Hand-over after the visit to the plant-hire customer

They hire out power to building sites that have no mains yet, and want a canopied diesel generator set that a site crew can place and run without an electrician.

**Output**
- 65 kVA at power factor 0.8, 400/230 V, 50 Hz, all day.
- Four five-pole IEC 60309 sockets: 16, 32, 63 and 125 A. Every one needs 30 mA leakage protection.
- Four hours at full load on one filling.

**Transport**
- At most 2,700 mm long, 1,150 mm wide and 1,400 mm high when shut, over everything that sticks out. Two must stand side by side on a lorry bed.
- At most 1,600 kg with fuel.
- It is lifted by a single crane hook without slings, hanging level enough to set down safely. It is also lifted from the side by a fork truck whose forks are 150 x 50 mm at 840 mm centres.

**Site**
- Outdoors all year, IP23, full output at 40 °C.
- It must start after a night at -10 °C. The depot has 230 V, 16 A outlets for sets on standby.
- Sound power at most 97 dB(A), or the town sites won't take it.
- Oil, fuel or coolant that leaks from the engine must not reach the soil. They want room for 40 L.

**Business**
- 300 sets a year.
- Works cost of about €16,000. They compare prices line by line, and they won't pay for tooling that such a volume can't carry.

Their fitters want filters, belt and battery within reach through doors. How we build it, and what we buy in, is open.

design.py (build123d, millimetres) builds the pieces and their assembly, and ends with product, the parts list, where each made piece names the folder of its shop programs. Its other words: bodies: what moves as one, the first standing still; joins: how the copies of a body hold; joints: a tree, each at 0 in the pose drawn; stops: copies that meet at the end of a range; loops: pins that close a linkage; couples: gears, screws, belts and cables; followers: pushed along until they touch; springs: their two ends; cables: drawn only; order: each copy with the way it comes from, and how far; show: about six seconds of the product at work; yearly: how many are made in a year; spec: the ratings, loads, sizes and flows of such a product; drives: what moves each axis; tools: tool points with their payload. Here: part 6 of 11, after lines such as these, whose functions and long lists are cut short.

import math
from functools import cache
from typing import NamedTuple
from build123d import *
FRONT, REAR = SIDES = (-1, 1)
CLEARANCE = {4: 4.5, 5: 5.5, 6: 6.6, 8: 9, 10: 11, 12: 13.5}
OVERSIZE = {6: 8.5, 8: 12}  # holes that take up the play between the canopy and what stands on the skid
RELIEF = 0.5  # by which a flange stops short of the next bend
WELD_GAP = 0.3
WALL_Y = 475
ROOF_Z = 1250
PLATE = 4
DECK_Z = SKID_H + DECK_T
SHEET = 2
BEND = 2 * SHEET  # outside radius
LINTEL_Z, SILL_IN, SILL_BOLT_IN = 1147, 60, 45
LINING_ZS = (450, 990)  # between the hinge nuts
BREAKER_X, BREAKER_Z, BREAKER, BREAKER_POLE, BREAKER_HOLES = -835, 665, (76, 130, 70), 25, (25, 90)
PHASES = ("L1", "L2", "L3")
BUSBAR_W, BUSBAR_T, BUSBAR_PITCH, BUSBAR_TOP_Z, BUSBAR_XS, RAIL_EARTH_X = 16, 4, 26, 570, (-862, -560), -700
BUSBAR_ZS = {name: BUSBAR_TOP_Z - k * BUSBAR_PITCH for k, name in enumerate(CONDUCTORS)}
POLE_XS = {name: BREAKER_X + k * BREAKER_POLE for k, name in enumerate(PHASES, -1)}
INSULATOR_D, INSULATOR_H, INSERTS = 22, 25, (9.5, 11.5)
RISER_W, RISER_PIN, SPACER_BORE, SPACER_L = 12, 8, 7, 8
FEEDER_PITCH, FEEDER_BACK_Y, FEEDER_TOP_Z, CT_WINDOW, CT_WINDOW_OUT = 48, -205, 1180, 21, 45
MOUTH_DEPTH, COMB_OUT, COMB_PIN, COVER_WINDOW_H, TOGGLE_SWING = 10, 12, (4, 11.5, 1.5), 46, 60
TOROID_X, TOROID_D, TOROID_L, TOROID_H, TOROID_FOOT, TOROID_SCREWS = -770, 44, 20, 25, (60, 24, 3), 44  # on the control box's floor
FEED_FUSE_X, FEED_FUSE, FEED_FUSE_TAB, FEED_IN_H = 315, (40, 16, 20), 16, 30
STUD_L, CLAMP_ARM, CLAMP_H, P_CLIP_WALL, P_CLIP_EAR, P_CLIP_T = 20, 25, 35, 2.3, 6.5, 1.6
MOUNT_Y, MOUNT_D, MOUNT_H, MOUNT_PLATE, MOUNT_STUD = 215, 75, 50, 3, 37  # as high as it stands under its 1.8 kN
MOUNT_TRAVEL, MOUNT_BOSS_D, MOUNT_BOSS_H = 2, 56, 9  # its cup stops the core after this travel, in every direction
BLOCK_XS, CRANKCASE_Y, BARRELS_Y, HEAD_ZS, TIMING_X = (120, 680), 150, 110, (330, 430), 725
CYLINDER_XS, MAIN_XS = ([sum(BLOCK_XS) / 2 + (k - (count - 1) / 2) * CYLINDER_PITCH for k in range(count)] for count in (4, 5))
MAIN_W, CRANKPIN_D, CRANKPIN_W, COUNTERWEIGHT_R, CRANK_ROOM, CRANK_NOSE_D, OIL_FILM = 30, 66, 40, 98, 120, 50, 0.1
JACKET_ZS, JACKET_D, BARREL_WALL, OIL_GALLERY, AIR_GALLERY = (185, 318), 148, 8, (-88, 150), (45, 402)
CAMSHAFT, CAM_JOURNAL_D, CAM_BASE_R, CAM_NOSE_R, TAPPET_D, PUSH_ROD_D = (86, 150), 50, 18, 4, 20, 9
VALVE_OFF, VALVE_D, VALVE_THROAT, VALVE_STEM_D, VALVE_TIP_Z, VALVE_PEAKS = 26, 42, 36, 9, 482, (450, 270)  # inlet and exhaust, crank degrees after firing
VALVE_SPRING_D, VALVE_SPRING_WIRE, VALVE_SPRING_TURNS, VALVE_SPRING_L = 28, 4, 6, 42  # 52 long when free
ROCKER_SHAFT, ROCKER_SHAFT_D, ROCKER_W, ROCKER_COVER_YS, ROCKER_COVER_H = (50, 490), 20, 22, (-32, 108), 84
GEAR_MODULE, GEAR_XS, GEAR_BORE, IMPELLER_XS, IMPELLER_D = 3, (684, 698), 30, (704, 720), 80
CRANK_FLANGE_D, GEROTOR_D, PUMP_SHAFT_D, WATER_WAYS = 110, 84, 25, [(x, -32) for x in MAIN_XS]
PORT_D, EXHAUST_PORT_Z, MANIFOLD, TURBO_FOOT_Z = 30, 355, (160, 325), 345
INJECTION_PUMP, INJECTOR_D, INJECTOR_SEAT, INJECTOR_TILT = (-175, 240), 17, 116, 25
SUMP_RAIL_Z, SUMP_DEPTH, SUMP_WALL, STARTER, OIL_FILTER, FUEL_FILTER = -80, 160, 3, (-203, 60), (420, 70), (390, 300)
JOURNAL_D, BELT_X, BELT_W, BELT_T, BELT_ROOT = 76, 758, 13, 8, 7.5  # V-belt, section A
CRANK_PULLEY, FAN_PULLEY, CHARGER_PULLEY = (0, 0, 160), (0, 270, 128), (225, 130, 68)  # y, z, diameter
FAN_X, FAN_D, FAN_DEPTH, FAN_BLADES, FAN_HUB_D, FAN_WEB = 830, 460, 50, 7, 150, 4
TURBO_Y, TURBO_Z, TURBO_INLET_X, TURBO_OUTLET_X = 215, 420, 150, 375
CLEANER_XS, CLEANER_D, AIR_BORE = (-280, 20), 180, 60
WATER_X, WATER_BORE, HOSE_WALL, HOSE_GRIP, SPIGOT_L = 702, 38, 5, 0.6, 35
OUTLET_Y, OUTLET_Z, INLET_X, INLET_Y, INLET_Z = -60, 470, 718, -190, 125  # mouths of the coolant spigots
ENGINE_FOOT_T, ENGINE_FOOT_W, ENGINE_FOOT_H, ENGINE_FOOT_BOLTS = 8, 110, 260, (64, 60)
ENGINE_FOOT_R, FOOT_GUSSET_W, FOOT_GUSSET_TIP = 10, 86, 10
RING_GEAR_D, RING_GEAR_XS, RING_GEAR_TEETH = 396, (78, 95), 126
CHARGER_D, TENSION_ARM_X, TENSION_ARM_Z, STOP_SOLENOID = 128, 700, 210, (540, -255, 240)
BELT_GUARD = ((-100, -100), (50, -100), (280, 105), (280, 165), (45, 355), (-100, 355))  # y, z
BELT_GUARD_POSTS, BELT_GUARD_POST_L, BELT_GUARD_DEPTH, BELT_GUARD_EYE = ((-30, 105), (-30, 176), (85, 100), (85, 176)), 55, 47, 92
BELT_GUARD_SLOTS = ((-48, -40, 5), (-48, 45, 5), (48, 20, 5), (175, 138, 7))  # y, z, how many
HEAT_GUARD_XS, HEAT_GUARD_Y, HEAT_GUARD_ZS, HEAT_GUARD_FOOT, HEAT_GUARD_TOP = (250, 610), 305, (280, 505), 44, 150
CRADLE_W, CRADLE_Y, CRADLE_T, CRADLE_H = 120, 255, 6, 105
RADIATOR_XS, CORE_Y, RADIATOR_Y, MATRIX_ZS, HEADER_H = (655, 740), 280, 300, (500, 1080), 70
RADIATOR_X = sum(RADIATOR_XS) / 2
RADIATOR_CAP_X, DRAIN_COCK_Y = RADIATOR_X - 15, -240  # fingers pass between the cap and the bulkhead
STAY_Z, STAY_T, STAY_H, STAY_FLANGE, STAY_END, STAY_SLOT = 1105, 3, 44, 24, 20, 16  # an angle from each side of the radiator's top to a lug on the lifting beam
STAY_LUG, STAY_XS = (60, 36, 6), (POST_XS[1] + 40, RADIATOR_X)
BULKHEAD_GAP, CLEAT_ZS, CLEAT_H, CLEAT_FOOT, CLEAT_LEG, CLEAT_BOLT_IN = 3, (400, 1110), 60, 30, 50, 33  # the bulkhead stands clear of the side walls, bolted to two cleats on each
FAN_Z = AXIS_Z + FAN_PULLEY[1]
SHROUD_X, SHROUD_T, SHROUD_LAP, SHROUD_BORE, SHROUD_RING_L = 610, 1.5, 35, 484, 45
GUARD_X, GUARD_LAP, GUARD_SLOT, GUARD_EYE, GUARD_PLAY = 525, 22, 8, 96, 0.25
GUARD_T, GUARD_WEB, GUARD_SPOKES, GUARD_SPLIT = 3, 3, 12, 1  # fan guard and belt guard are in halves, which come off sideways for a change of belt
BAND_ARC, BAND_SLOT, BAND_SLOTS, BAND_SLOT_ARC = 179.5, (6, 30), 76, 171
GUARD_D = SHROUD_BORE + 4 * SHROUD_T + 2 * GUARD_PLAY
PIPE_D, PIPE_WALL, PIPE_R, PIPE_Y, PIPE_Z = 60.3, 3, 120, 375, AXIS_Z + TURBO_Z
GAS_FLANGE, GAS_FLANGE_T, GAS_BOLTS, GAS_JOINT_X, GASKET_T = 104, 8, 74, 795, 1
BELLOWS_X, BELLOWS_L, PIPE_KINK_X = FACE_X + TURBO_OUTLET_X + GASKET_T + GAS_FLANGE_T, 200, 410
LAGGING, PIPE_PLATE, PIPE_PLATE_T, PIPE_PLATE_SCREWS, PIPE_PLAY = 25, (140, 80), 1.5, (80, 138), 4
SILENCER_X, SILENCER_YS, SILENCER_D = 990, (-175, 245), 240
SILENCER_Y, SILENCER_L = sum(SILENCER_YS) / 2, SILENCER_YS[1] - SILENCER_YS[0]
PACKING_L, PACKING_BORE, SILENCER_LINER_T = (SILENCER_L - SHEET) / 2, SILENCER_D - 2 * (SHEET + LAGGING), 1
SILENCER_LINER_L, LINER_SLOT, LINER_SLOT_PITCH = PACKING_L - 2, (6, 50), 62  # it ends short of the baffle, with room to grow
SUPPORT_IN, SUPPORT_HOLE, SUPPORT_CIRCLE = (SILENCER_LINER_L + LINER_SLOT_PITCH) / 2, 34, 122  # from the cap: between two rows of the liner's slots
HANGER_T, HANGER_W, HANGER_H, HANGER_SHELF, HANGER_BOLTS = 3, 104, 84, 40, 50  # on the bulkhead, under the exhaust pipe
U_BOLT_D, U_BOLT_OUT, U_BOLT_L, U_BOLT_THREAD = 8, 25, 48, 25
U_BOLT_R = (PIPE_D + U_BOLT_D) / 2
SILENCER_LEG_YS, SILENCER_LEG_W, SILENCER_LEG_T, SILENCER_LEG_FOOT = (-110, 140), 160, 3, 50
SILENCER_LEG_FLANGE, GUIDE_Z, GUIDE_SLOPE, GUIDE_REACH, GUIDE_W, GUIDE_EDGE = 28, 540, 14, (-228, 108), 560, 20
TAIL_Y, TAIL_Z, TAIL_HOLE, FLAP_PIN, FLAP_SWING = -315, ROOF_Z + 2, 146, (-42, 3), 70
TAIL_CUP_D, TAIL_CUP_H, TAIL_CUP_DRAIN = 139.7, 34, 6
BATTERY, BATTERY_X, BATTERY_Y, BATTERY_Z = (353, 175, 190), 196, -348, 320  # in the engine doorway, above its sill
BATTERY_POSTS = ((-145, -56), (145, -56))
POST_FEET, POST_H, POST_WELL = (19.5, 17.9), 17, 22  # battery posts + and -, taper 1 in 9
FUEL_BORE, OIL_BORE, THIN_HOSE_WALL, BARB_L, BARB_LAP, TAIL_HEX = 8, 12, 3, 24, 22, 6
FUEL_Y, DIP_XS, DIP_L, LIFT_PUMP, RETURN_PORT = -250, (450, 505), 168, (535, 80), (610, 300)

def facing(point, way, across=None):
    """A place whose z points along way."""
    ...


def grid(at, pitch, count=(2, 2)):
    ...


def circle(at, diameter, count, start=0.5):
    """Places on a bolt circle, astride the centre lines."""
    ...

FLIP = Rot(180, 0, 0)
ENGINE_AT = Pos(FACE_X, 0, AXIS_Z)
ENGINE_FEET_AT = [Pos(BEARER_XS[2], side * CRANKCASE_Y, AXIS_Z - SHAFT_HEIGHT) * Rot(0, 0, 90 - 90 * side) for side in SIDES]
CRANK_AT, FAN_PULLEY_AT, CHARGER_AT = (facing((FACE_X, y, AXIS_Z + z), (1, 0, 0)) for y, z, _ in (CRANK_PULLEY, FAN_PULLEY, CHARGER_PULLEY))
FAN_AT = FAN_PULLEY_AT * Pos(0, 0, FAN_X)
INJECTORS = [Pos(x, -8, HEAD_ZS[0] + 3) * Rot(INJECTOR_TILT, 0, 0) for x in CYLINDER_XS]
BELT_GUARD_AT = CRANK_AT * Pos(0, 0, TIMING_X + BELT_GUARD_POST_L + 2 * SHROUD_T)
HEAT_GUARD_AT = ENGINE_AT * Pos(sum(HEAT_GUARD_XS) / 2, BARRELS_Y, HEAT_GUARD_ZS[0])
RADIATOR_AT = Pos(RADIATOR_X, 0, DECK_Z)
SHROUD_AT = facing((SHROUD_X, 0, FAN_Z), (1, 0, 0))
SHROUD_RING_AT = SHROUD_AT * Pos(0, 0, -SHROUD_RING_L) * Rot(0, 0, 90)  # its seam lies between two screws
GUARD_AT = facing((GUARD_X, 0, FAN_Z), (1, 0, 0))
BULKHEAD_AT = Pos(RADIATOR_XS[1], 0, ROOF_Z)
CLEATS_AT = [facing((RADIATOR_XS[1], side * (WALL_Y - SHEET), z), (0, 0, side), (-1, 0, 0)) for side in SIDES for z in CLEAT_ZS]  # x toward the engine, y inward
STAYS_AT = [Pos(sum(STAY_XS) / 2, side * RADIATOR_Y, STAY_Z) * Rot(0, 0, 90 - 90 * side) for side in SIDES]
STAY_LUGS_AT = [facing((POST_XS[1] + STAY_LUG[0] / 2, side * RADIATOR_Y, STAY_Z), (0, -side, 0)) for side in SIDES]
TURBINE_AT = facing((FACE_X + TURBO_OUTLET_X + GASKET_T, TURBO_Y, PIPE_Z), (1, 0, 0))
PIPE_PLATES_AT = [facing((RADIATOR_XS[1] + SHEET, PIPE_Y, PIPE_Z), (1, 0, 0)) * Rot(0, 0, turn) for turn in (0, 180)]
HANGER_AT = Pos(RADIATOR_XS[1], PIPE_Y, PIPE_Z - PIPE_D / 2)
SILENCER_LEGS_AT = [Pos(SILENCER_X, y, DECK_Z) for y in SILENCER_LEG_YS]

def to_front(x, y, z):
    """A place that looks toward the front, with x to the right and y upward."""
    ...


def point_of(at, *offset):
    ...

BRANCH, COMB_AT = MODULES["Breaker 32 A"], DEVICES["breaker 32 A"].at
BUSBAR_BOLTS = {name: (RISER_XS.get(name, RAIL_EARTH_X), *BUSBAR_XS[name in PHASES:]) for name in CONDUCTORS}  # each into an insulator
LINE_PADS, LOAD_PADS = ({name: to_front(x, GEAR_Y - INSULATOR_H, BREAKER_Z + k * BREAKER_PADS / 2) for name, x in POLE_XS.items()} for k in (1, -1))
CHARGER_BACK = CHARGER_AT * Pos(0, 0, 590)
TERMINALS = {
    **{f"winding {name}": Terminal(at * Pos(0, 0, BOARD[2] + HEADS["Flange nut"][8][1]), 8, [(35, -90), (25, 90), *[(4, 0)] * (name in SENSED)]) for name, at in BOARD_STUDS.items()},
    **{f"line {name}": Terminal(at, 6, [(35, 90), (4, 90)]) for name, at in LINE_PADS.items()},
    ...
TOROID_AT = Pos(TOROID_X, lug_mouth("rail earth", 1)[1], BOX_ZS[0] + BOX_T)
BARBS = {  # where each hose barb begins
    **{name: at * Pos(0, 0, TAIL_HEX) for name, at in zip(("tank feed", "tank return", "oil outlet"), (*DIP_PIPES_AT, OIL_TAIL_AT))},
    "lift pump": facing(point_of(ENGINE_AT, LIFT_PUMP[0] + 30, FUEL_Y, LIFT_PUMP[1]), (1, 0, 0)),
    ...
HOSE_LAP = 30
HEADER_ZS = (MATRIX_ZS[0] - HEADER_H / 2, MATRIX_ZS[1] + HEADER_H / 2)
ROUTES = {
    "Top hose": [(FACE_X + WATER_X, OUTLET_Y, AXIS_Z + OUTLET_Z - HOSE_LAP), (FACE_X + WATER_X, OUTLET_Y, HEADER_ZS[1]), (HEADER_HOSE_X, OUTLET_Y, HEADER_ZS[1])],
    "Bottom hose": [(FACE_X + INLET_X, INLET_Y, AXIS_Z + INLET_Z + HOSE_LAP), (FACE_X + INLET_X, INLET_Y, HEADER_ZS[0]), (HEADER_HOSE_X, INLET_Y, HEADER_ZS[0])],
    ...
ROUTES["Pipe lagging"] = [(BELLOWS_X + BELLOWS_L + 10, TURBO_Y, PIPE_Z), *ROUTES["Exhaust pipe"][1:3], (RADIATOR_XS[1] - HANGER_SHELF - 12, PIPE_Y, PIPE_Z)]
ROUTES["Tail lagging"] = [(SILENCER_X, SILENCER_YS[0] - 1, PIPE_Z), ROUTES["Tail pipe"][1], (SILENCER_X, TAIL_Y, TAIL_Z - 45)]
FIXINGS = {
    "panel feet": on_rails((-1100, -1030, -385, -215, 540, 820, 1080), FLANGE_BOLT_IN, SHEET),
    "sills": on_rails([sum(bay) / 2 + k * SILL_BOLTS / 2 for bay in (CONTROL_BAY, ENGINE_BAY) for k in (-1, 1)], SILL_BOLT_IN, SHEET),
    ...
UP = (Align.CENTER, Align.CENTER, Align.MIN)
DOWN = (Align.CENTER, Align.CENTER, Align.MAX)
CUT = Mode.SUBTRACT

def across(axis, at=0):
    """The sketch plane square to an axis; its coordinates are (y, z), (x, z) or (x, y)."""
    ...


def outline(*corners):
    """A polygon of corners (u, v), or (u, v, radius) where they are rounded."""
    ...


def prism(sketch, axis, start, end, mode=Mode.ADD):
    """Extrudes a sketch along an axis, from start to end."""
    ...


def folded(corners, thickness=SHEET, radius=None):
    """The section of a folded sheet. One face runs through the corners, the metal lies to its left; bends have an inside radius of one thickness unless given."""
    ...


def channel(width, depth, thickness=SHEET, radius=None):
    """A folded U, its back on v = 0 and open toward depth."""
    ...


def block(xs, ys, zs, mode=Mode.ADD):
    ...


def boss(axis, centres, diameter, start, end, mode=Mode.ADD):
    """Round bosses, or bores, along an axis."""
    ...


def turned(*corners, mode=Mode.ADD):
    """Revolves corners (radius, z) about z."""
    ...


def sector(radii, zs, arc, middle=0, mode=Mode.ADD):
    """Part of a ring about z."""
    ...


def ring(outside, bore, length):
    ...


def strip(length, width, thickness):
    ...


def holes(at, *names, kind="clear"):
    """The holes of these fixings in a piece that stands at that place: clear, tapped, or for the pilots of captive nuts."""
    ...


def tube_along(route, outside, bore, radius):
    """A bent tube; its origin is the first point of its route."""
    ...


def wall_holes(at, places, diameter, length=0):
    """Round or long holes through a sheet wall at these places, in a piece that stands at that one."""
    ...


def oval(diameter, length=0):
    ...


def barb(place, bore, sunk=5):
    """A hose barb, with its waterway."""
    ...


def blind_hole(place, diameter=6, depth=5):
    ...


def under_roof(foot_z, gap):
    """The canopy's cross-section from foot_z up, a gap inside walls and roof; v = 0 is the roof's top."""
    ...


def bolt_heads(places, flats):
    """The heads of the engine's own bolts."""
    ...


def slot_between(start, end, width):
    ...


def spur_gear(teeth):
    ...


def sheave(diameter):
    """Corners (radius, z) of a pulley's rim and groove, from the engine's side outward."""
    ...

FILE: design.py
@cache
def make_rocker():
    pad = ROCKER_SHAFT[1] - VALVE_TIP_Z
    ends = [(-ROCKER_SHAFT[0], 0), (CAMSHAFT[0] - ROCKER_SHAFT[0], 0)]
    with BuildPart() as rocker:
        prism(outline((ends[0][0], 6), (ends[0][0], -2), (0, -8), (ends[1][0], -2), (ends[1][0], 6), (0, 14)), "X", -5, 5)
        boss("X", ends, 2 * pad, -6, 6)
        boss("X", [(0, 0)], ROCKER_SHAFT_D + 12, -ROCKER_W / 2, ROCKER_W / 2)
        boss("X", [(0, 0)], ROCKER_SHAFT_D + OIL_FILM, -ROCKER_W, ROCKER_W, CUT)
    return rocker.part


def make_rocker_shaft():
    """With a pedestal between each cylinder's rockers, and collars outside them."""
    (y, z), inside, outside = ROCKER_SHAFT, VALVE_OFF - ROCKER_W / 2 - OIL_FILM, VALVE_OFF + ROCKER_W / 2 + OIL_FILM
    with BuildPart() as shaft:
        boss("X", [ROCKER_SHAFT], ROCKER_SHAFT_D, CYLINDER_XS[0] - outside, CYLINDER_XS[-1] + outside)
        for x in CYLINDER_XS:
            prism(outline((y - 20, HEAD_ZS[1]), (y + 20, HEAD_ZS[1]), (y + 15, z + 16, 8), (y - 15, z + 16, 8)), "X", x - inside, x + inside)
            for side in SIDES:
                boss("X", [ROCKER_SHAFT], ROCKER_SHAFT_D + 8, x + side * outside, x + side * (outside + 4))
    return shaft.part


@cache
def make_poppet():
    """An inlet or exhaust valve with its spring cap, from the top of the head."""
    face, tip, stem, cap = HEAD_ZS[0] + 1 - HEAD_ZS[1], VALVE_TIP_Z - HEAD_ZS[1], VALVE_STEM_D / 2, (VALVE_SPRING_D + VALVE_SPRING_WIRE) / 2
    with BuildPart() as valve:
        turned((0, face), (VALVE_D / 2, face), (VALVE_D / 2, face + 2), (VALVE_THROAT / 2, face + 5), (stem, face + 9, 8), (stem, VALVE_SPRING_L), (cap, VALVE_SPRING_L), (cap, VALVE_SPRING_L + 3),
               (stem, VALVE_SPRING_L + 5), (stem, tip), (0, tip))
    return valve.part


@cache
def make_valve_spring():
    with BuildPart() as spring:
        with BuildLine() as coil:
            Helix(VALVE_SPRING_L / VALVE_SPRING_TURNS, VALVE_SPRING_L, VALVE_SPRING_D / 2)
        with BuildSketch(Plane(coil.line @ 0, z_dir=coil.line % 0)):
            Circle(VALVE_SPRING_WIRE / 2)
        sweep(path=coil.line, is_frenet=True)
        Box(2 * VALVE_SPRING_D, 2 * VALVE_SPRING_D, VALVE_SPRING_L, align=UP, mode=Mode.INTERSECT)  # ground ends
    return spring.part


def make_fan_pulley():
    """With the water pump's shaft and impeller."""
    (vanes, back), shaft = IMPELLER_XS, PUMP_SHAFT_D / 2
    with BuildPart() as pulley:
        turned((0, vanes + 6), (shaft, vanes + 6), (shaft, back - 3), (IMPELLER_D / 2, back - 3), (IMPELLER_D / 2, back), (shaft, back), (shaft, BELT_X - 12), *sheave(FAN_PULLEY[2]),
               (38, BELT_X + 12), (38, FAN_X), (12, FAN_X), (12, FAN_X + FAN_WEB), (0, FAN_X + FAN_WEB))
        with Locations((0, 0, vanes)), PolarLocations(IMPELLER_D / 2 - 12, 6):
            Box(22, 3, back - vanes - 1, align=UP)
        holes(FAN_PULLEY_AT, "fan", kind="tapped")
    return pulley.part


def make_charger_case():
    with BuildPart() as case:
        turned((0, 590), (50, 590, 8), (50, 610), (CHARGER_D / 2, 610, 6), (CHARGER_D / 2, 735, 20), (8.55, 735), (8.55, 680), (0, 680))
        with Locations((0, 0, 700)), PolarLocations(CHARGER_D / 2, 20):
            Box(8, 7, 22, mode=CUT)
        block((-70, -50), (-20, 20), (625, 675))
        ear = [(0, TENSION_ARM_Z - CHARGER_PULLEY[1])]
        block((-10, 10), (55, ear[0][1] + 10), (TENSION_ARM_X - 14, TENSION_ARM_X))
        boss("Z", ear, 8, TENSION_ARM_X, TENSION_ARM_X + 6)
        boss("Z", ear, 16, TENSION_ARM_X + 6, TENSION_ARM_X + 12)
        with Locations(CHARGER_AT.inverse() * TERMINALS["charging"].at):
            Cylinder(3, STUD_L, align=UP)
        blind_hole(CHARGER_AT.inverse() * CHARGER_BACK * Pos(-20, -20) * FLIP)
    return case.part


def make_charger_pulley():
    with BuildPart() as pulley:
        turned((0, 680.1), (8.5, 680.1), (8.5, BELT_X - 12), *sheave(CHARGER_PULLEY[2]), (0, BELT_X + 12))
    return pulley.part


def make_belt():
    wheels = [(Vector(y, z), diameter / 2) for y, z, diameter in (CRANK_PULLEY, CHARGER_PULLEY, FAN_PULLEY)]
    spans = list(zip(wheels, wheels[1:] + wheels[:1]))
    outs = [(b - a).normalized().rotate(Axis.Z, -math.degrees(math.acos((ra - rb) / (b - a).length))) for (a, ra), (b, rb) in spans]
    with BuildPart() as belt:
        with BuildLine() as pitch_line:
            for ((a, ra), (b, rb)), out, onward in zip(spans, outs, outs[1:] + outs[:1]):
                Line(a + out * ra, b + out * rb)
                ThreePointArc(b + out * rb, b + (out + onward).normalized() * rb, b + onward * rb)
        section = outline((-BELT_T / 2, -BELT_ROOT / 2), (BELT_T / 2, -BELT_W / 2), (BELT_T / 2, BELT_W / 2), (-BELT_T / 2, BELT_ROOT / 2))
        sweep(Plane(outs[0] * wheels[0][1], x_dir=outs[0], z_dir=outs[0].rotate(Axis.Z, 90)) * section, pitch_line.wire())
    return belt.part


def make_fan():
    with BuildPart() as blade:
        for radius, chord, angle in ((FAN_HUB_D / 2 - 10, 60, 42), (FAN_D / 2 - 6, 105, 24)):
            with BuildSketch(across("X", radius)):
                with Locations((0, FAN_DEPTH / 2)):
                    Rectangle(chord, 4, rotation=angle)
        loft(ruled=True)
    with BuildPart() as fan:
        Cylinder(FAN_HUB_D / 2, FAN_DEPTH, align=UP)
        with PolarLocations(0, FAN_BLADES):
            add(blade.part)
        boss("Z", [(0, 0)], FAN_HUB_D - 24, FAN_WEB, FAN_DEPTH, CUT)
        boss("Z", [(0, 0)], 24.2, 0, FAN_WEB, CUT)
        holes(FAN_AT, "fan")
    return fan.part


def make_rocker_cover():
    middle, width, top = (sum(BLOCK_XS) / 2, sum(ROCKER_COVER_YS) / 2), ROCKER_COVER_YS[1] - ROCKER_COVER_YS[0], HEAD_ZS[1] + ROCKER_COVER_H
    with BuildPart() as cover:
        with BuildSketch(Plane.XY.offset(HEAD_ZS[1])):
            with Locations(middle):
                RectangleRounded(530, width, 30)
        extrude(amount=ROCKER_COVER_H)
        fillet(cover.faces().sort_by(Axis.Z)[-1].edges(), 14)
        offset(amount=-3, openings=cover.faces().sort_by(Axis.Z)[0])
        with Locations((CYLINDER_XS[1], middle[1], top)), GridLocations(0, 30, 1, 4):
            Box(340, 5, 4)
        bolt_heads([(x, middle[1], top) for x in MAIN_XS[1:-1]], 13)
        boss("Z", [(CYLINDER_XS[3], middle[1])], 44, top, top + 10)  # oil filler
        boss("Z", [(CYLINDER_XS[3], middle[1])], 58, top + 10, top + 24)
    return cover.part


def make_starter():
    """Its pinion is drawn back from the ring gear."""
    (y, z), flange = STARTER, BLOCK_XS[0]
    with BuildPart() as starter:
        boss("X", [(y, z)], 100, flange, flange + 230)
        fillet(starter.faces().sort_by(Axis.X)[-1].edges(), 12)
        for x in (flange + 60, flange + 195):
            boss("X", [(y, z)], 104, x, x + 8)
        boss("X", [(y, z)], 14, RING_GEAR_XS[0], flange)
        prism(Pos(y, z) * spur_gear(11), "X", RING_GEAR_XS[1] + 3, flange - 2)
        boss("X", [(y, z + 70)], 56, flange + 20, flange + 150)  # solenoid
        boss("X", [(y - 12, z + 78), (y + 12, z + 78)], 10, flange + 150, flange + 150 + STUD_L)
        block((flange + 150, flange + 154), (y + 5, y + 19), (z + 40, z + 86))  # the motor's own strap
        boss("Z", [(flange + 130, y)], 10, z + 90, z + 108)  # coil terminal
        blind_hole(Pos(flange + 130, y, z + 108))
    return starter.part


def fuel_pipe(*route):
    with Locations(route[0]):
        add(tube_along(route, FUEL_BORE, FUEL_BORE - 2, 18))


def make_lift_pump():
    """Diaphragm pump that the engine works, with its pipe to the fuel filter."""
    (x, z), level = LIFT_PUMP, FUEL_FILTER[1] + 4
    with BuildPart() as pump:
        prism(Pos(x, z) * oval(38, 70), "Y", -CRANKCASE_Y - 8, -CRANKCASE_Y)
        bolt_heads(grid(to_front(x, -CRANKCASE_Y - 8, z), (50, 0), (2, 1)), 10)
        boss("Y", [LIFT_PUMP], 32, FUEL_Y, -CRANKCASE_Y)
        boss("Z", [(x, FUEL_Y)], 60, z - 22, z + 34)
        boss("Z", [(x, FUEL_Y)], 72, z + 20, z + 26)
        barb(ENGINE_AT.inverse() * BARBS["lift pump"], FUEL_BORE)
        fuel_pipe((x - 25, FUEL_Y, z), (x - 55, FUEL_Y, z), (x - 55, FUEL_Y, level), (x - 55, -185, level), (FUEL_FILTER[0] + 35, -185, level))
    return pump.part


def make_injection_pump():
    """Rotary pump with governor, stop solenoid, pipes and injectors."""
    y, z = INJECTION_PUMP
    with BuildPart() as pump:
        for diameter, start, end in ((76, 520, 556), (90, 556, 664), (60, 664, 670), (116, 670, BLOCK_XS[1]), (GEAR_BORE - OIL_FILM, BLOCK_XS[1], GEAR_XS[1])):
            boss("X", [INJECTION_PUMP], diameter, start, end)
        bolt_heads(circle(facing((670, y, z), (-1, 0, 0)), 100, 3), 10)
        prism(outline((562, z), (658, z), (658, z + 80, 12), (562, z + 80, 12)), "Y", y - 30, y + 30)  # governor
        boss("Z", [(600, y)], 14, z + 80, z + 90)
        prism(slot_between((600, y), (645, y - 15), 14), "Z", z + 90, z + 93)  # speed lever, set for 1500 rpm
        boss("Y", [STOP_SOLENOID[::2]], 26, STOP_SOLENOID[1], y)
        blind_hole(to_front(*STOP_SOLENOID))
        boss("Y", [RETURN_PORT], 16, FUEL_Y - 9, y)
        barb(ENGINE_AT.inverse() * BARBS["pump return"], FUEL_BORE)
        fuel_pipe((FUEL_FILTER[0] + 35, -150, FUEL_FILTER[1] + 4), (495, -150, FUEL_FILTER[1] + 4), (495, -150, z), (525, -150, z))
        for k, at in enumerate(INJECTORS):
            lane, inlet = y + 14 * (k - 1.5), point_of(at, 0, 0, INJECTOR_SEAT + 44 - 9 * k)
            route = [(534, lane, z), (534, lane, inlet[2]), (inlet[0], lane, inlet[2]), inlet]
            with Locations(route[0]):
                add(tube_along(route, 6, 2, 15))
            with Locations(at):
                Cylinder(3.5, 20, align=UP)
                with Locations((0, 0, 20)):
                    Cylinder(INJECTOR_D / 2 - OIL_FILM, INJECTOR_SEAT - 19, align=UP)
                with Locations((0, 0, INJECTOR_SEAT + 1)):
                    Cylinder(INJECTOR_D / 2 + 3, 56, align=UP)
    return pump.part


@cache
def make_filter():
    """A spin-on filter under its head; the head's pad lies on y = 0."""
    with BuildPart() as part:
        boss("Z", [(0, -52)], 88, -140, -10)
        fillet(part.faces().sort_by(Axis.Z)[0].edges(), 12)
        boss("Z", [(0, -52)], 92, -18, -4)
        prism(outline((-35, 0), (-35, -90, 8), (35, -90, 8), (35, 0)), "Z", -10, 18)
        bolt_heads([(0, -52, 18)], 17)
    return part.part

def make_exhaust_manifold():
    (y, z), (foot_x, foot_y) = MANIFOLD, (TURBO_OUTLET_X - 58, TURBO_Y - 12)
    with BuildPart() as manifold:
        boss("X", [MANIFOLD], 56, CYLINDER_XS[0] - 28, CYLINDER_XS[-1] + 28)
        fillet(manifold.edges().filter_by(GeomType.CIRCLE), 12)
        for x in CYLINDER_XS:
            prism(outline((BARRELS_Y, EXHAUST_PORT_Z - 18), (y - 20, z), (y + 18, z), (y + 5, EXHAUST_PORT_Z + 2, 20), (BARRELS_Y, EXHAUST_PORT_Z + 18)), "X", x - 21, x + 21)
            prism(Pos(x, EXHAUST_PORT_Z) * oval(40, 84), "Y", BARRELS_Y, BARRELS_Y + 10)
            bolt_heads(grid(facing((x, BARRELS_Y + 10, EXHAUST_PORT_Z), (0, 1, 0)), (62, 0), (2, 1)), 13)
        block((foot_x - 24, foot_x + 24), (y, foot_y + 26), (z - 22, TURBO_FOOT_Z))
        boss("X", [MANIFOLD], 44, CYLINDER_XS[0] - 18, CYLINDER_XS[-1] + 18, CUT)
        for x in CYLINDER_XS:
            prism(outline((BARRELS_Y, EXHAUST_PORT_Z - 12), (y - 10, z), (y + 10, z), (y, EXHAUST_PORT_Z - 4), (BARRELS_Y, EXHAUST_PORT_Z + 12)), "X", x - PORT_D / 2, x + PORT_D / 2, CUT)
        block((foot_x - 17, foot_x + 17), (y, foot_y + 17), (z - 15, z + 10), CUT)
        boss("Z", [(foot_x, foot_y)], PORT_D, z, TURBO_FOOT_Z, CUT)
    return manifold.part


def make_turbocharger():
    """With the charge pipe to the head's air gallery."""
    axis, foot, charge = [(TURBO_Y, TURBO_Z)], [(TURBO_OUTLET_X - 58, TURBO_Y - 12)], [(CYLINDER_XS[0], AIR_GALLERY[1])]
    with BuildPart() as turbo:
        boss("X", axis, 144, TURBO_INLET_X + SPIGOT_L, TURBO_INLET_X + 90)  # compressor
        boss("X", axis, 128, TURBO_OUTLET_X - 90, TURBO_OUTLET_X - 26)  # turbine
        fillet(turbo.edges().filter_by(GeomType.CIRCLE), 20)
        boss("X", axis, AIR_BORE, TURBO_INLET_X, TURBO_OUTLET_X - 40)
        boss("X", axis, 76, TURBO_OUTLET_X - 40, TURBO_OUTLET_X)
        with BuildSketch(across("X", TURBO_OUTLET_X)):
            with Locations(*axis):
                RectangleRounded(GAS_FLANGE, GAS_FLANGE, 14)
        extrude(amount=-18)
        boss("Z", foot, PORT_D + 12, TURBO_FOOT_Z, TURBO_Z)
        boss("Y", charge, PORT_D + 6, BARRELS_Y, TURBO_Y - 30)
        boss("X", axis, AIR_BORE - 8, TURBO_INLET_X, TURBO_INLET_X + 50, CUT)
        boss("X", axis, 112, TURBO_INLET_X + 45, TURBO_INLET_X + 80, CUT)
        boss("Y", charge, PORT_D, BARRELS_Y, TURBO_Y - 30, CUT)
        boss("Z", foot, PORT_D, TURBO_FOOT_Z, TURBO_Z, CUT)
        boss("X", axis, 100, TURBO_OUTLET_X - 78, TURBO_OUTLET_X - 38, CUT)
        boss("X", axis, PIPE_D - 2 * PIPE_WALL, TURBO_OUTLET_X - 50, TURBO_OUTLET_X, CUT)
        for x, toward in ((TURBO_INLET_X + 80, -1), (TURBO_OUTLET_X - 78, 1)):  # the two wheels
            with Locations(facing((x, *axis[0]), (toward, 0, 0))):
                Cone(26, 7, 28, align=UP)
                with PolarLocations(17, 9):
                    Box(30, 1.5, 22, align=UP)
        holes(ENGINE_AT, "turbine", kind="tapped")
    return turbo.part


def make_air_cleaner():
    """With its element, its bracket on the head and its hose to the compressor."""
    axis, (lid, outlet) = [(TURBO_Y, TURBO_Z)], CLEANER_XS
    with BuildPart() as cleaner:
        boss("X", axis, CLEANER_D, lid, outlet)
        fillet(cleaner.edges().filter_by(GeomType.CIRCLE), 15)
        boss("X", axis, CLEANER_D + 10, lid + 50, lid + 65)
        boss("X", axis, CLEANER_D + 4, outlet - 80, outlet - 40)
        boss("Y", [(lid + 120, TURBO_Z)], 76, TURBO_Y - 130, TURBO_Y)
        boss("X", axis, AIR_BORE + 2 * HOSE_WALL, outlet, TURBO_INLET_X + HOSE_LAP)
        for x in (outlet + 12, TURBO_INLET_X + 10):  # hose clips
            boss("X", axis, AIR_BORE + 2 * HOSE_WALL + 3, x, x + 12)
        prism(outline((BLOCK_XS[0], 40), (BLOCK_XS[0], 100), (0, TURBO_Y - 60), (-80, TURBO_Y - 60)), "Z", TURBO_Z - 50, TURBO_Z - 40)
        boss("X", axis, CLEANER_D - 6, lid + 15, outlet - 15, CUT)
        boss("Y", [(lid + 120, TURBO_Z)], 70, TURBO_Y - 130, TURBO_Y, CUT)
        boss("X", axis, CLEANER_D - 40, lid + 15, outlet - 15)
        boss("X", axis, AIR_BORE + 30, lid + 25, outlet - 15, CUT)
        boss("X", axis, AIR_BORE, lid + 25, TURBO_INLET_X + HOSE_LAP, CUT)
    return cleaner.part


@cache
def make_engine_foot():
    with BuildPart() as foot:
        prism(folded([(0, ENGINE_FOOT_H), (0, 0), (CRADLE_Y - CRANKCASE_Y, 0)], ENGINE_FOOT_T, ENGINE_FOOT_R), "X", -ENGINE_FOOT_W / 2, ENGINE_FOOT_W / 2)
        holes(ENGINE_FEET_AT[1], "engine feet", "engine mounts")
    return foot.part


@cache
def make_foot_gusset():
    """One at each edge of an engine foot, from the mount to above the upper bolts."""
    height, snipe, tip = ENGINE_FOOT_H - 2 * ENGINE_FOOT_T, ENGINE_FOOT_R, FOOT_GUSSET_TIP
    with BuildPart() as gusset:
        prism(outline((snipe, 0), (FOOT_GUSSET_W, 0), (FOOT_GUSSET_W, tip), (tip, height), (0, height), (0, snipe)), "X", -PLATE / 2, PLATE / 2)
    return gusset.part


MOUNT_STUD_OUTLINE = [(0, -MOUNT_STUD), (4.5, -MOUNT_STUD), (6, 1.5 - MOUNT_STUD), (6, 0)]


@cache
def make_mount_lower_plate():
    """A steel cup on a stud; it bulges round the rubber, and its rim is closed round the upper plate's flange."""
    top, stop, room = MOUNT_H - MOUNT_BOSS_H + MOUNT_TRAVEL, MOUNT_D / 2 + MOUNT_TRAVEL, MOUNT_D / 2 + 2 * MOUNT_TRAVEL
    eye, outside, rim = MOUNT_BOSS_D / 2 + MOUNT_TRAVEL, room + MOUNT_PLATE, MOUNT_H - MOUNT_TRAVEL
    with BuildPart() as cup:
        turned(*MOUNT_STUD_OUTLINE, (outside, 0, MOUNT_PLATE), (outside, rim, 2 * MOUNT_PLATE), (eye, rim), (eye, top), (stop, top), (room, top - MOUNT_BOSS_H), (room, MOUNT_PLATE), (0, MOUNT_PLATE))
    return cup.part


@cache
def make_mount_upper_plate():
    with BuildPart() as plate:
        turned(*MOUNT_STUD_OUTLINE, (MOUNT_BOSS_D / 2, 0), (MOUNT_BOSS_D / 2, MOUNT_BOSS_H), (MOUNT_D / 2, MOUNT_BOSS_H), (MOUNT_D / 2, MOUNT_BOSS_H + MOUNT_PLATE), (0, MOUNT_BOSS_H + MOUNT_PLATE))
    return plate.part


@cache
def make_mount_rubber():
    with BuildPart() as rubber:
        boss("Z", [(0, 0)], MOUNT_D, MOUNT_PLATE, MOUNT_H - MOUNT_BOSS_H - MOUNT_PLATE)
    return rubber.part


def make_battery():
    length, width, height = BATTERY
    with BuildPart() as battery:
        Box(length, width, height, align=UP)
        fillet(battery.edges(), 4)
        for (x, y), foot in zip(BATTERY_POSTS, POST_FEET):
            with Locations((x, y, height - POST_WELL)):
                Box(70, 70, POST_WELL, align=UP, mode=CUT)
                Cone(foot / 2, foot / 2 - POST_H / 18, POST_H, align=UP)
    return battery.part


# ---------------------------------------------------------------- Cooling and exhaust
def make_radiator():
    half = (RADIATOR_XS[1] - RADIATOR_XS[0]) / 2
    low, high = (z - DECK_Z for z in MATRIX_ZS)
    neck, cock = [(RADIATOR_CAP_X - RADIATOR_X, 0)], low - HEADER_H - 14
    with BuildPart() as radiator:
        for z in HEADER_ZS:
            with BuildSketch(Plane.XZ):
                with Locations((0, z - DECK_Z)):
                    RectangleRounded(2 * half, HEADER_H, 10)
            extrude(amount=CORE_Y, both=True)
        for side in SIDES:
            block((-half, half), (side * CORE_Y, side * RADIATOR_Y), (0, high + HEADER_H))
            block((-half, half), (side * CORE_Y, side * (RADIATOR_Y + 45)), (0, PLATE))
        spigots = [(INLET_Y, HEADER_ZS[0] - DECK_Z), (OUTLET_Y, HEADER_ZS[1] - DECK_Z)]
        boss("X", spigots, WATER_BORE, -half - SPIGOT_L, 0)
        boss("X", spigots, WATER_BORE - 6, -half - SPIGOT_L, 0, CUT)
        boss("Z", neck, 44, high + HEADER_H, high + HEADER_H + 45)
        boss("Z", neck, 62, high + HEADER_H + 45, high + HEADER_H + 60)  # pressure cap
        boss("Z", [(0, DRAIN_COCK_Y)], 20, cock - 10, low - HEADER_H)  # drain cock, with its spout and wing
        boss("Z", [(0, DRAIN_COCK_Y)], 10, cock - 30, cock)
        boss("X", [(DRAIN_COCK_Y, cock)], 10, -18, 0)
        block((-30, -16), (DRAIN_COCK_Y - 15, DRAIN_COCK_Y + 15), (cock - 2, cock + 2))
        barb(RADIATOR_AT.inverse() * BARBS["radiator"], FUEL_BORE)
        holes(RADIATOR_AT, "radiator")
        holes(RADIATOR_AT, "shroud", "bulkhead", "radiator stays", kind="tapped")
        with Locations((0, 0, (low + high) / 2)), GridLocations(0, 14, 1, 40):  # tubes with their fins
            Box(2 * half - 24, 6, high - low + 4)
            Box(2 * half - 28, 2, high - low + HEADER_H, mode=CUT)
        with Locations(*((0, 0, z - DECK_Z) for z in HEADER_ZS)):
            Box(2 * (half - PLATE), 2 * (CORE_Y - PLATE), HEADER_H - 2 * PLATE, mode=CUT)
        boss("Z", neck, 36, high + HEADER_H / 2, high + HEADER_H + 8, CUT)  # up to the cap's valve
    return radiator.part


def make_fan_shroud():
    low, high = (z - FAN_Z for z in MATRIX_ZS)
    depth, notch = RADIATOR_XS[0] - SHROUD_X, 2 * SHROUD_T + RELIEF
    with BuildPart() as shroud:
        prism(channel(2 * (RADIATOR_Y + SHROUD_T), depth + SHROUD_LAP, SHROUD_T), "Y", low + notch, high - notch)
        prism(Pos((low + high) / 2, 0) * channel(high - low, depth - RELIEF, SHROUD_T), "X", notch - RADIATOR_Y - SHROUD_T, RADIATOR_Y + SHROUD_T - notch)
        boss("Z", [(0, 0)], SHROUD_BORE, 0, SHROUD_T, CUT)
        holes(SHROUD_AT, "shroud")
    return shroud.part


def make_shroud_ring():
    with BuildPart() as part:
        add(ring(SHROUD_BORE + 2 * SHROUD_T, SHROUD_BORE, SHROUD_RING_L))
        holes(SHROUD_RING_AT, "fan guard", kind="pilot")
    return part.part


@cache
def make_guard_band():
    """One half; air comes in through it too."""
    radius, open_l = GUARD_D / 2, SHROUD_X - SHROUD_RING_L - GUARD_X
    with BuildPart() as band:
        sector((radius - SHROUD_T, radius), (0, open_l + GUARD_LAP), BAND_ARC)
        with Locations((0, 0, open_l / 2)), PolarLocations(radius, BAND_SLOTS, -BAND_SLOT_ARC / 2, BAND_SLOT_ARC, endpoint=True):
            Box(4 * SHROUD_T, *BAND_SLOT, mode=CUT)
        holes(GUARD_AT, "fan guard")
    return band.part


@cache
def make_guard_face():
    """Half a disc, with ring slots between spokes."""
    with BuildPart() as face:
        add(ring(GUARD_D, GUARD_EYE, GUARD_T))
        block((-GUARD_D, GUARD_SPLIT / 2), (-GUARD_D, GUARD_D), (0, GUARD_T), CUT)
        with BuildSketch():
            for radius in range(int(GUARD_D / 2) - 6, GUARD_EYE // 2 + GUARD_SLOT + GUARD_WEB, -GUARD_SLOT - GUARD_WEB):
                Circle(radius)
                Circle(radius - GUARD_SLOT, mode=CUT)
            with PolarLocations(0, GUARD_SPOKES // 2, angular_range=180):
                Rectangle(GUARD_D, GUARD_SLOT, mode=CUT)
            Rectangle(2 * GUARD_SLOT + GUARD_SPLIT, GUARD_D, mode=CUT)
        extrude(amount=GUARD_T, mode=CUT)
    return face.part


def belt_guard(side):
    """The half of the guard on that side of the fan's hub."""
    corners, notch = [Vector(corner) for corner in BELT_GUARD], 4 * SHROUD_T
    with BuildPart() as guard:
        with BuildSketch():
            Polygon(*BELT_GUARD, align=None)
            offset(amount=-3 * SHROUD_T, kind=Kind.INTERSECTION)
            with Locations(FAN_PULLEY[:2]):
                Circle(BELT_GUARD_EYE / 2, mode=CUT)
            for y, z, count in BELT_GUARD_SLOTS:
                with Locations((y, z)), GridLocations(2 * GUARD_SLOT, 0, count, 1):
                    SlotOverall(70, GUARD_SLOT, rotation=90, mode=CUT)
        extrude(amount=-SHROUD_T)
        for start, end in zip(corners, corners[1:] + corners[:1]):
            edge = Plane(start, x_dir=(0, 0, -1), z_dir=end - start)
            extrude(edge.offset(notch) * folded([(0, notch), (0, 0), (BELT_GUARD_DEPTH, 0)], SHROUD_T), amount=(end - start).length - 2 * notch, dir=edge.z_dir)
        block((side * GUARD_SPLIT / 2, -side * GUARD_D), (-GUARD_D, GUARD_D), (-BELT_GUARD_DEPTH, 0), CUT)
        holes(BELT_GUARD_AT, "belt guard")
    return guard.part


def make_belt_guard():
    return belt_guard(REAR)


def make_front_belt_guard():
    return belt_guard(FRONT)


def make_belt_guard_back():
    """Goes on over the pulleys, and shuts the guard toward the engine."""
    with BuildPart() as back:
        with BuildSketch() as plate:
            Polygon(*BELT_GUARD, align=None)
            for y, z, diameter in (CRANK_PULLEY, FAN_PULLEY, (*CHARGER_PULLEY[:2], CHARGER_D)):
                with Locations((y, z)):
                    Circle((diameter + BELT_T) / 2 + 2, mode=CUT)
            with Locations(FAN_PULLEY[:2]):
                Rectangle(FAN_PULLEY[2], FAN_PULLEY[2], align=(Align.MAX, Align.MIN), mode=CUT)  # round the thermostat housing
            fillet([corner for corner in plate.vertices() if any(corner in edge.vertices() for edge in plate.edges().filter_by(GeomType.LINE))], 2)
            with Locations(*BELT_GUARD_POSTS):
                Circle(CLEARANCE[8] / 2, mode=CUT)
        extrude(amount=SHROUD_T)
    return back.part


@cache
def make_guard_post():
    with BuildPart() as part:
        hexagon(13, 0, BELT_GUARD_POST_L)
        Cylinder(4, 14, align=DOWN)
        boss("Z", [(0, 0)], 8, BELT_GUARD_POST_L - 20, BELT_GUARD_POST_L, CUT)
    return part.part


def make_heat_guard():
    """Keeps hands off the manifold, the turbine and the bellows."""
    half, depth, height = (HEAT_GUARD_XS[1] - HEAT_GUARD_XS[0]) / 2, HEAT_GUARD_Y - BARRELS_Y, HEAT_GUARD_ZS[1] - HEAT_GUARD_ZS[0]
    with BuildPart() as guard:
        prism(folded([(depth - HEAT_GUARD_TOP, height), (depth, height), (depth, 0), (0, 0), (0, -HEAT_GUARD_FOOT)], SHROUD_T), "X", -half, half)
        with BuildSketch(across("Y", depth)):
            with Locations((0, height / 2)), GridLocations(20, 95, 17, 2):
                SlotOverall(80, GUARD_SLOT, rotation=90)
        extrude(amount=-SHROUD_T, mode=CUT)
        holes(HEAT_GUARD_AT, "heat guard")
    return guard.part


def make_bulkhead():
    """Keeps the hot air behind the radiator from flowing back."""
    flange_y = WALL_Y - SHEET - BULKHEAD_GAP
    gap = WALL_Y - flange_y + BEND + RELIEF
    with BuildPart() as bulkhead:
        prism(under_roof(DECK_Z, gap), "X", 0, SHEET)
        prism(folded([(25, flange_y), (0, flange_y), (0, -flange_y), (25, -flange_y)]), "Z", LINING_ZS[0] - ROOF_Z, LINTEL_Z - ROOF_Z)
        with BuildSketch(Plane.YZ):
            with Locations((0, sum(MATRIX_ZS) / 2 - ROOF_Z)):
                RectangleRounded(2 * CORE_Y - 10, MATRIX_ZS[1] - MATRIX_ZS[0], 10)
            with Locations((PIPE_Y, PIPE_Z - ROOF_Z)):
                RectangleRounded(GAS_FLANGE + 10, GAS_FLANGE + 10, 14)
        extrude(amount=SHEET, mode=CUT)
        holes(BULKHEAD_AT, "bulkhead", "bottle", "hanger")
        wall_holes(BULKHEAD_AT, FIXINGS["cleats"].places, OVERSIZE[8])
        holes(BULKHEAD_AT, "pipe plates", kind="pilot")
    return bulkhead.part


def make_bulkhead_cleat():
    with BuildPart() as cleat:
        prism(folded([(0, CLEAT_LEG), (0, 0), (CLEAT_FOOT, 0)]), "Z", -CLEAT_H / 2, CLEAT_H / 2)
        holes(CLEATS_AT[0], "cleats", kind="pilot")
    return cleat.part


def make_radiator_stay():
    half, top = (STAY_XS[1] - STAY_XS[0]) / 2 + STAY_END, STAY_H - STAY_LUG[1] / 2
    with BuildPart() as stay:
        prism(folded([(STAY_FLANGE, top), (0, top), (0, top - STAY_H)], STAY_T), "X", -half, half)
        wall_holes(STAYS_AT[0], [FIXINGS[name].places[0] for name in ("stay lugs", "radiator stays")], CLEARANCE[8], STAY_SLOT)
    return stay.part


def make_stay_lug():
    with BuildPart() as lug:
        add(strip(*STAY_LUG))
        holes(STAY_LUGS_AT[0], "stay lugs")
    return lug.part


def make_top_hose():
    return tube_along(ROUTES["Top hose"], WATER_BORE + 2 * HOSE_WALL, WATER_BORE - HOSE_GRIP, 70)


def make_bottom_hose():
    return tube_along(ROUTES["Bottom hose"], WATER_BORE + 2 * HOSE_WALL, WATER_BORE - HOSE_GRIP, 70)


@cache
def hose_clip(bore):
    radius = bore / 2 + HOSE_WALL
    with BuildPart() as clip:
        Cylinder(radius + 0.8, 12)
        boss("Y", [(radius + 4.5, 0)], 9, -12, 12)  # worm
        Cylinder(radius, 12, mode=CUT)
    return clip.part


def gas_face(thickness):
    with BuildPart() as flange:
        with BuildSketch():
            RectangleRounded(GAS_FLANGE, GAS_FLANGE, 14)
            Circle(PIPE_D / 2 - PIPE_WALL, mode=CUT)
        extrude(amount=thickness)
        holes(TURBINE_AT, "turbine")
    return flange.part


@cache
def make_gas_flange():
    return gas_face(GAS_FLANGE_T)


@cache
def make_gas_gasket():
    return gas_face(GASKET_T)


@cache
def make_pipe_plate():
    """One half of the plate that closes the bulkhead round the exhaust pipe."""
    with BuildPart() as plate:
        with BuildSketch():
            RectangleRounded(*PIPE_PLATE, 3, align=(Align.CENTER, Align.MIN))
            Circle((PIPE_D + PIPE_PLAY) / 2, mode=CUT)
        extrude(amount=PIPE_PLATE_T)
        holes(PIPE_PLATES_AT[0], "pipe plates")
    return plate.part


def make_pipe_hanger():
    """Carries the exhaust pipe between bellows and silencer. The bulkhead is stiff across the pipe, and gives along it as the pipe grows."""
    with BuildPart() as hanger:
        prism(folded([(0, -HANGER_H), (0, 0), (-HANGER_SHELF, 0)], HANGER_T), "Y", -HANGER_W / 2, HANGER_W / 2)
        wall_holes(HANGER_AT, FIXINGS["pipe plates"].nut_places, CLEARANCE[10])
        holes(HANGER_AT, "hanger", "U-bolt")
    return hanger.part


def make_u_bolt():
    with BuildPart() as bolt:
        with BuildSketch():
            with Locations((0, U_BOLT_R)):
                Circle(U_BOLT_D / 2)
        revolve(axis=Axis.X, revolution_arc=180)
        boss("Z", [(0, side * U_BOLT_R) for side in SIDES], U_BOLT_D, -U_BOLT_L, 0)
    return bolt.part


def lagging(name):
    return tube_along(ROUTES[name], PIPE_D + 2 * LAGGING, PIPE_D, PIPE_R)


def make_exhaust_bellows():
    bore, cuff = PIPE_D / 2 - PIPE_WALL, PIPE_D / 2
    folds = [corner for z in range(22, BELLOWS_L - 20, 10) for corner in ((cuff, z), (cuff + 8, z, 2), (cuff + 8, z + 6, 2), (cuff, z + 6))]
    with BuildPart() as bellows:
        turned((bore, 0), (cuff, 0), *folds, (cuff, BELLOWS_L), (bore, BELLOWS_L))
    return bellows.part


def make_exhaust_pipe():
    return tube_along(ROUTES["Exhaust pipe"], PIPE_D, PIPE_D - 2 * PIPE_WALL, PIPE_R)


def make_inlet_elbow():
    return tube_along(ROUTES["Inlet elbow"], PIPE_D, PIPE_D - 2 * PIPE_WALL, PIPE_R)


def make_tail_pipe():
    return tube_along(ROUTES["Tail pipe"], PIPE_D, PIPE_D - 2 * PIPE_WALL, PIPE_R)


def make_tail_cup():
    """Fills the roof's hole round the rain cap, so that gas stays outside."""
    return ring(TAIL_CUP_D, TAIL_CUP_D - 2 * SHEET, TAIL_CUP_H)


def make_tail_cup_floor():
    """Roofs the lagging, and drains beside it."""
    with BuildPart() as floor:
        add(ring(TAIL_CUP_D, PIPE_D + WELD_GAP, SHEET))
        boss("Z", [(TAIL_CUP_D / 2 - TAIL_CUP_DRAIN, 0)], TAIL_CUP_DRAIN, 0, SHEET, CUT)
    return floor.part


def make_silencer_shell():
    return ring(SILENCER_D, SILENCER_D - 2 * SHEET, SILENCER_L)


@cache
def make_silencer_cap():
    return ring(SILENCER_D, PIPE_D + WELD_GAP, SHEET)


def make_silencer_baffle():
    with BuildPart() as baffle:
        with BuildSketch():
            Circle(SILENCER_D / 2 - SHEET - WELD_GAP / 2)
            with PolarLocations(PACKING_BORE / 2 - 25, 6):
                Circle(17, mode=CUT)
        extrude(amount=SHEET)
    return baffle.part


@cache
def make_silencer_liner():
    """Holds the packing against the shell, and lets the sound into it. It is welded to the cap, and carries the pipe's support."""
    with BuildPart() as liner:
        add(ring(PACKING_BORE, PACKING_BORE - 2 * SILENCER_LINER_T, SILENCER_LINER_L))
        with Locations(*((0, 0, SILENCER_LINER_L / 2 + k * LINER_SLOT_PITCH) for k in (-1, 0, 1))), PolarLocations(PACKING_BORE / 2, 24, 7.5):
            Box(6, *LINER_SLOT, mode=CUT)
    return liner.part


def make_pipe_support():
    """Holds a pipe's inner end, so that the pipe can't rock in the flat cap."""
    with BuildPart() as support:
        add(ring(PACKING_BORE - 2 * SILENCER_LINER_T - WELD_GAP, PIPE_D + WELD_GAP, SHEET))
        with PolarLocations(SUPPORT_CIRCLE / 2, 6):
            Cylinder(SUPPORT_HOLE / 2, SHEET, align=UP, mode=CUT)
    return support.part


@cache
def make_silencer_packing():
    return ring(SILENCER_D - 2 * SHEET, PACKING_BORE, PACKING_L)


@cache
def make_silencer_leg():
    axis, notch = PIPE_Z - DECK_Z, 2 * SILENCER_LEG_T + RELIEF
    half = SILENCER_LEG_W / 2 - notch
    with BuildPart() as leg:
        prism(channel(SILENCER_LEG_W, SILENCER_LEG_FLANGE, SILENCER_LEG_T), "Z", notch, axis - SILENCER_D / 2)
        prism(folded([(0, axis - SILENCER_D / 2 + 20), (0, 0), (SILENCER_LEG_FOOT, 0)], SILENCER_LEG_T), "X", -half, half)
        boss("Y", [(0, axis)], SILENCER_D, 0, SILENCER_LEG_T, CUT)
        holes(SILENCER_LEGS_AT[0], "silencer")
    return leg.part


def make_outlet_guide():
    """Turns the radiator's air upward, keeps the silencer's heat off the tank, and braces its legs."""
    (low, high), slope = GUIDE_REACH, math.radians(GUIDE_SLOPE)
    with BuildPart() as guide:
        prism(Pos((low + high) / 2, SHROUD_T / 2) * channel(high - low, -GUIDE_EDGE, SHROUD_T), "Y", -GUIDE_W / 2, GUIDE_W / 2)
        with Locations(*((0, y + SILENCER_LEG_FLANGE / 2) for y in SILENCER_LEG_YS)):
            Box(SILENCER_LEG_W / math.cos(slope) + SHROUD_T * math.tan(slope) + WELD_GAP, SILENCER_LEG_FLANGE + WELD_GAP, SHROUD_T, mode=CUT)
    return guide.part


def make_flap_collar():
    with BuildPart() as collar:
        boss("Z", [(0, 0)], PIPE_D + 4, -26, -6)
        for side in SIDES:
            block((FLAP_PIN[0] - 5, -PIPE_D / 2 + 2), (side * 5.1, side * 7.1), (-26, -6))
            block((FLAP_PIN[0] - 5, FLAP_PIN[0] + 5), (side * 5.1, side * 7.1), (-6, FLAP_PIN[1] + 5))
        boss("Y", [FLAP_PIN], 4, -7, 7)
        boss("Z", [(0, 0)], PIPE_D, -26, 0, CUT)
    return collar.part


def make_rain_flap():
    with BuildPart() as flap:
        Cylinder(PIPE_D / 2 + 4, 1.5, align=UP)
        block((FLAP_PIN[0] - 20, 0), (-5, 5), (0, 6))
        boss("Y", [FLAP_PIN], 4.1, -5, 5, CUT)
    return flap.part

# ---------------------------------------------------------------- Bars, rails and ducts
def busbar(name):
    """From the bolt at its right end; a phase's bar turns up to the main breaker."""
    half, bolts = BUSBAR_W / 2, [(x - BUSBAR_XS[1], 0) for x in BUSBAR_BOLTS[name]]
    left = POLE_XS.get(name, BUSBAR_XS[0]) - BUSBAR_XS[1]
    corners = [(left - half, half, 2)]
    if name in PHASES:
        rise = LOAD_PADS[name].position.Z - BUSBAR_ZS[name]
        corners = [(left + half, half, BUSBAR_T), (left + half, rise + half - 1, 2), (left - half, rise + half - 1, 2)]
        bolts.append((left, rise))
    with BuildPart() as bar:
        prism(outline((half, -half, 2), (half, half, 2), *corners, (left - half, -half, 2)), "Z", 0, BUSBAR_T)
        boss("Z", bolts, CLEARANCE[6], 0, BUSBAR_T, CUT)
    return bar.part


def riser(name):
    """Leads from a bar, clear of those above it, into its feed-in terminal on the comb."""
    half, pin, mouth_y = RISER_W / 2, RISER_PIN / 2, BREAKER_Z - BRANCH.height / 2 - FEED_IN_H - BUSBAR_ZS[name]
    side = [(half, -BUSBAR_W / 2, 2), (half, mouth_y - 6), (pin, mouth_y - 2), (pin, mouth_y + MOUTH_DEPTH - 1, 1)]
    with BuildPart() as part:
        prism(outline(*side, *((-x, *rest) for x, *rest in side[::-1])), "Z", 0, BUSBAR_T)
        boss("Z", [(0, 0)], CLEARANCE[6], 0, BUSBAR_T, CUT)
    return part.part


@cache
def make_riser_spacer():
    return ring(RISER_W, SPACER_BORE, SPACER_L)


def make_leakage_toroid():
    """The link from neutral to earth runs through it, and with that all current that leaks from any outlet."""
    with BuildPart() as toroid:
        Box(*TOROID_FOOT, align=UP)
        Box(TOROID_L, TOROID_FOOT[1], TOROID_H, align=UP)
        boss("X", [(0, TOROID_H)], TOROID_D, -TOROID_L / 2, TOROID_L / 2)
        boss("X", [(0, TOROID_H)], CT_WINDOW, -TOROID_L / 2, TOROID_L / 2, CUT)
        holes(TOROID_AT, "toroid")
    return toroid.part


@cache
def make_insulator():
    with BuildPart() as post:
        Cylinder(0.4 * INSULATOR_D, INSULATOR_H, align=UP)
        with BuildSketch(Plane.XY.offset(0.3 * INSULATOR_H)):
            RegularPolygon(INSULATOR_D / 2, 8)
        extrude(amount=0.4 * INSULATOR_H)
        blind_hole(FLIP, 6, INSERTS[0])
        blind_hole(Pos(0, 0, INSULATOR_H), 6, INSERTS[1])
    return post.part
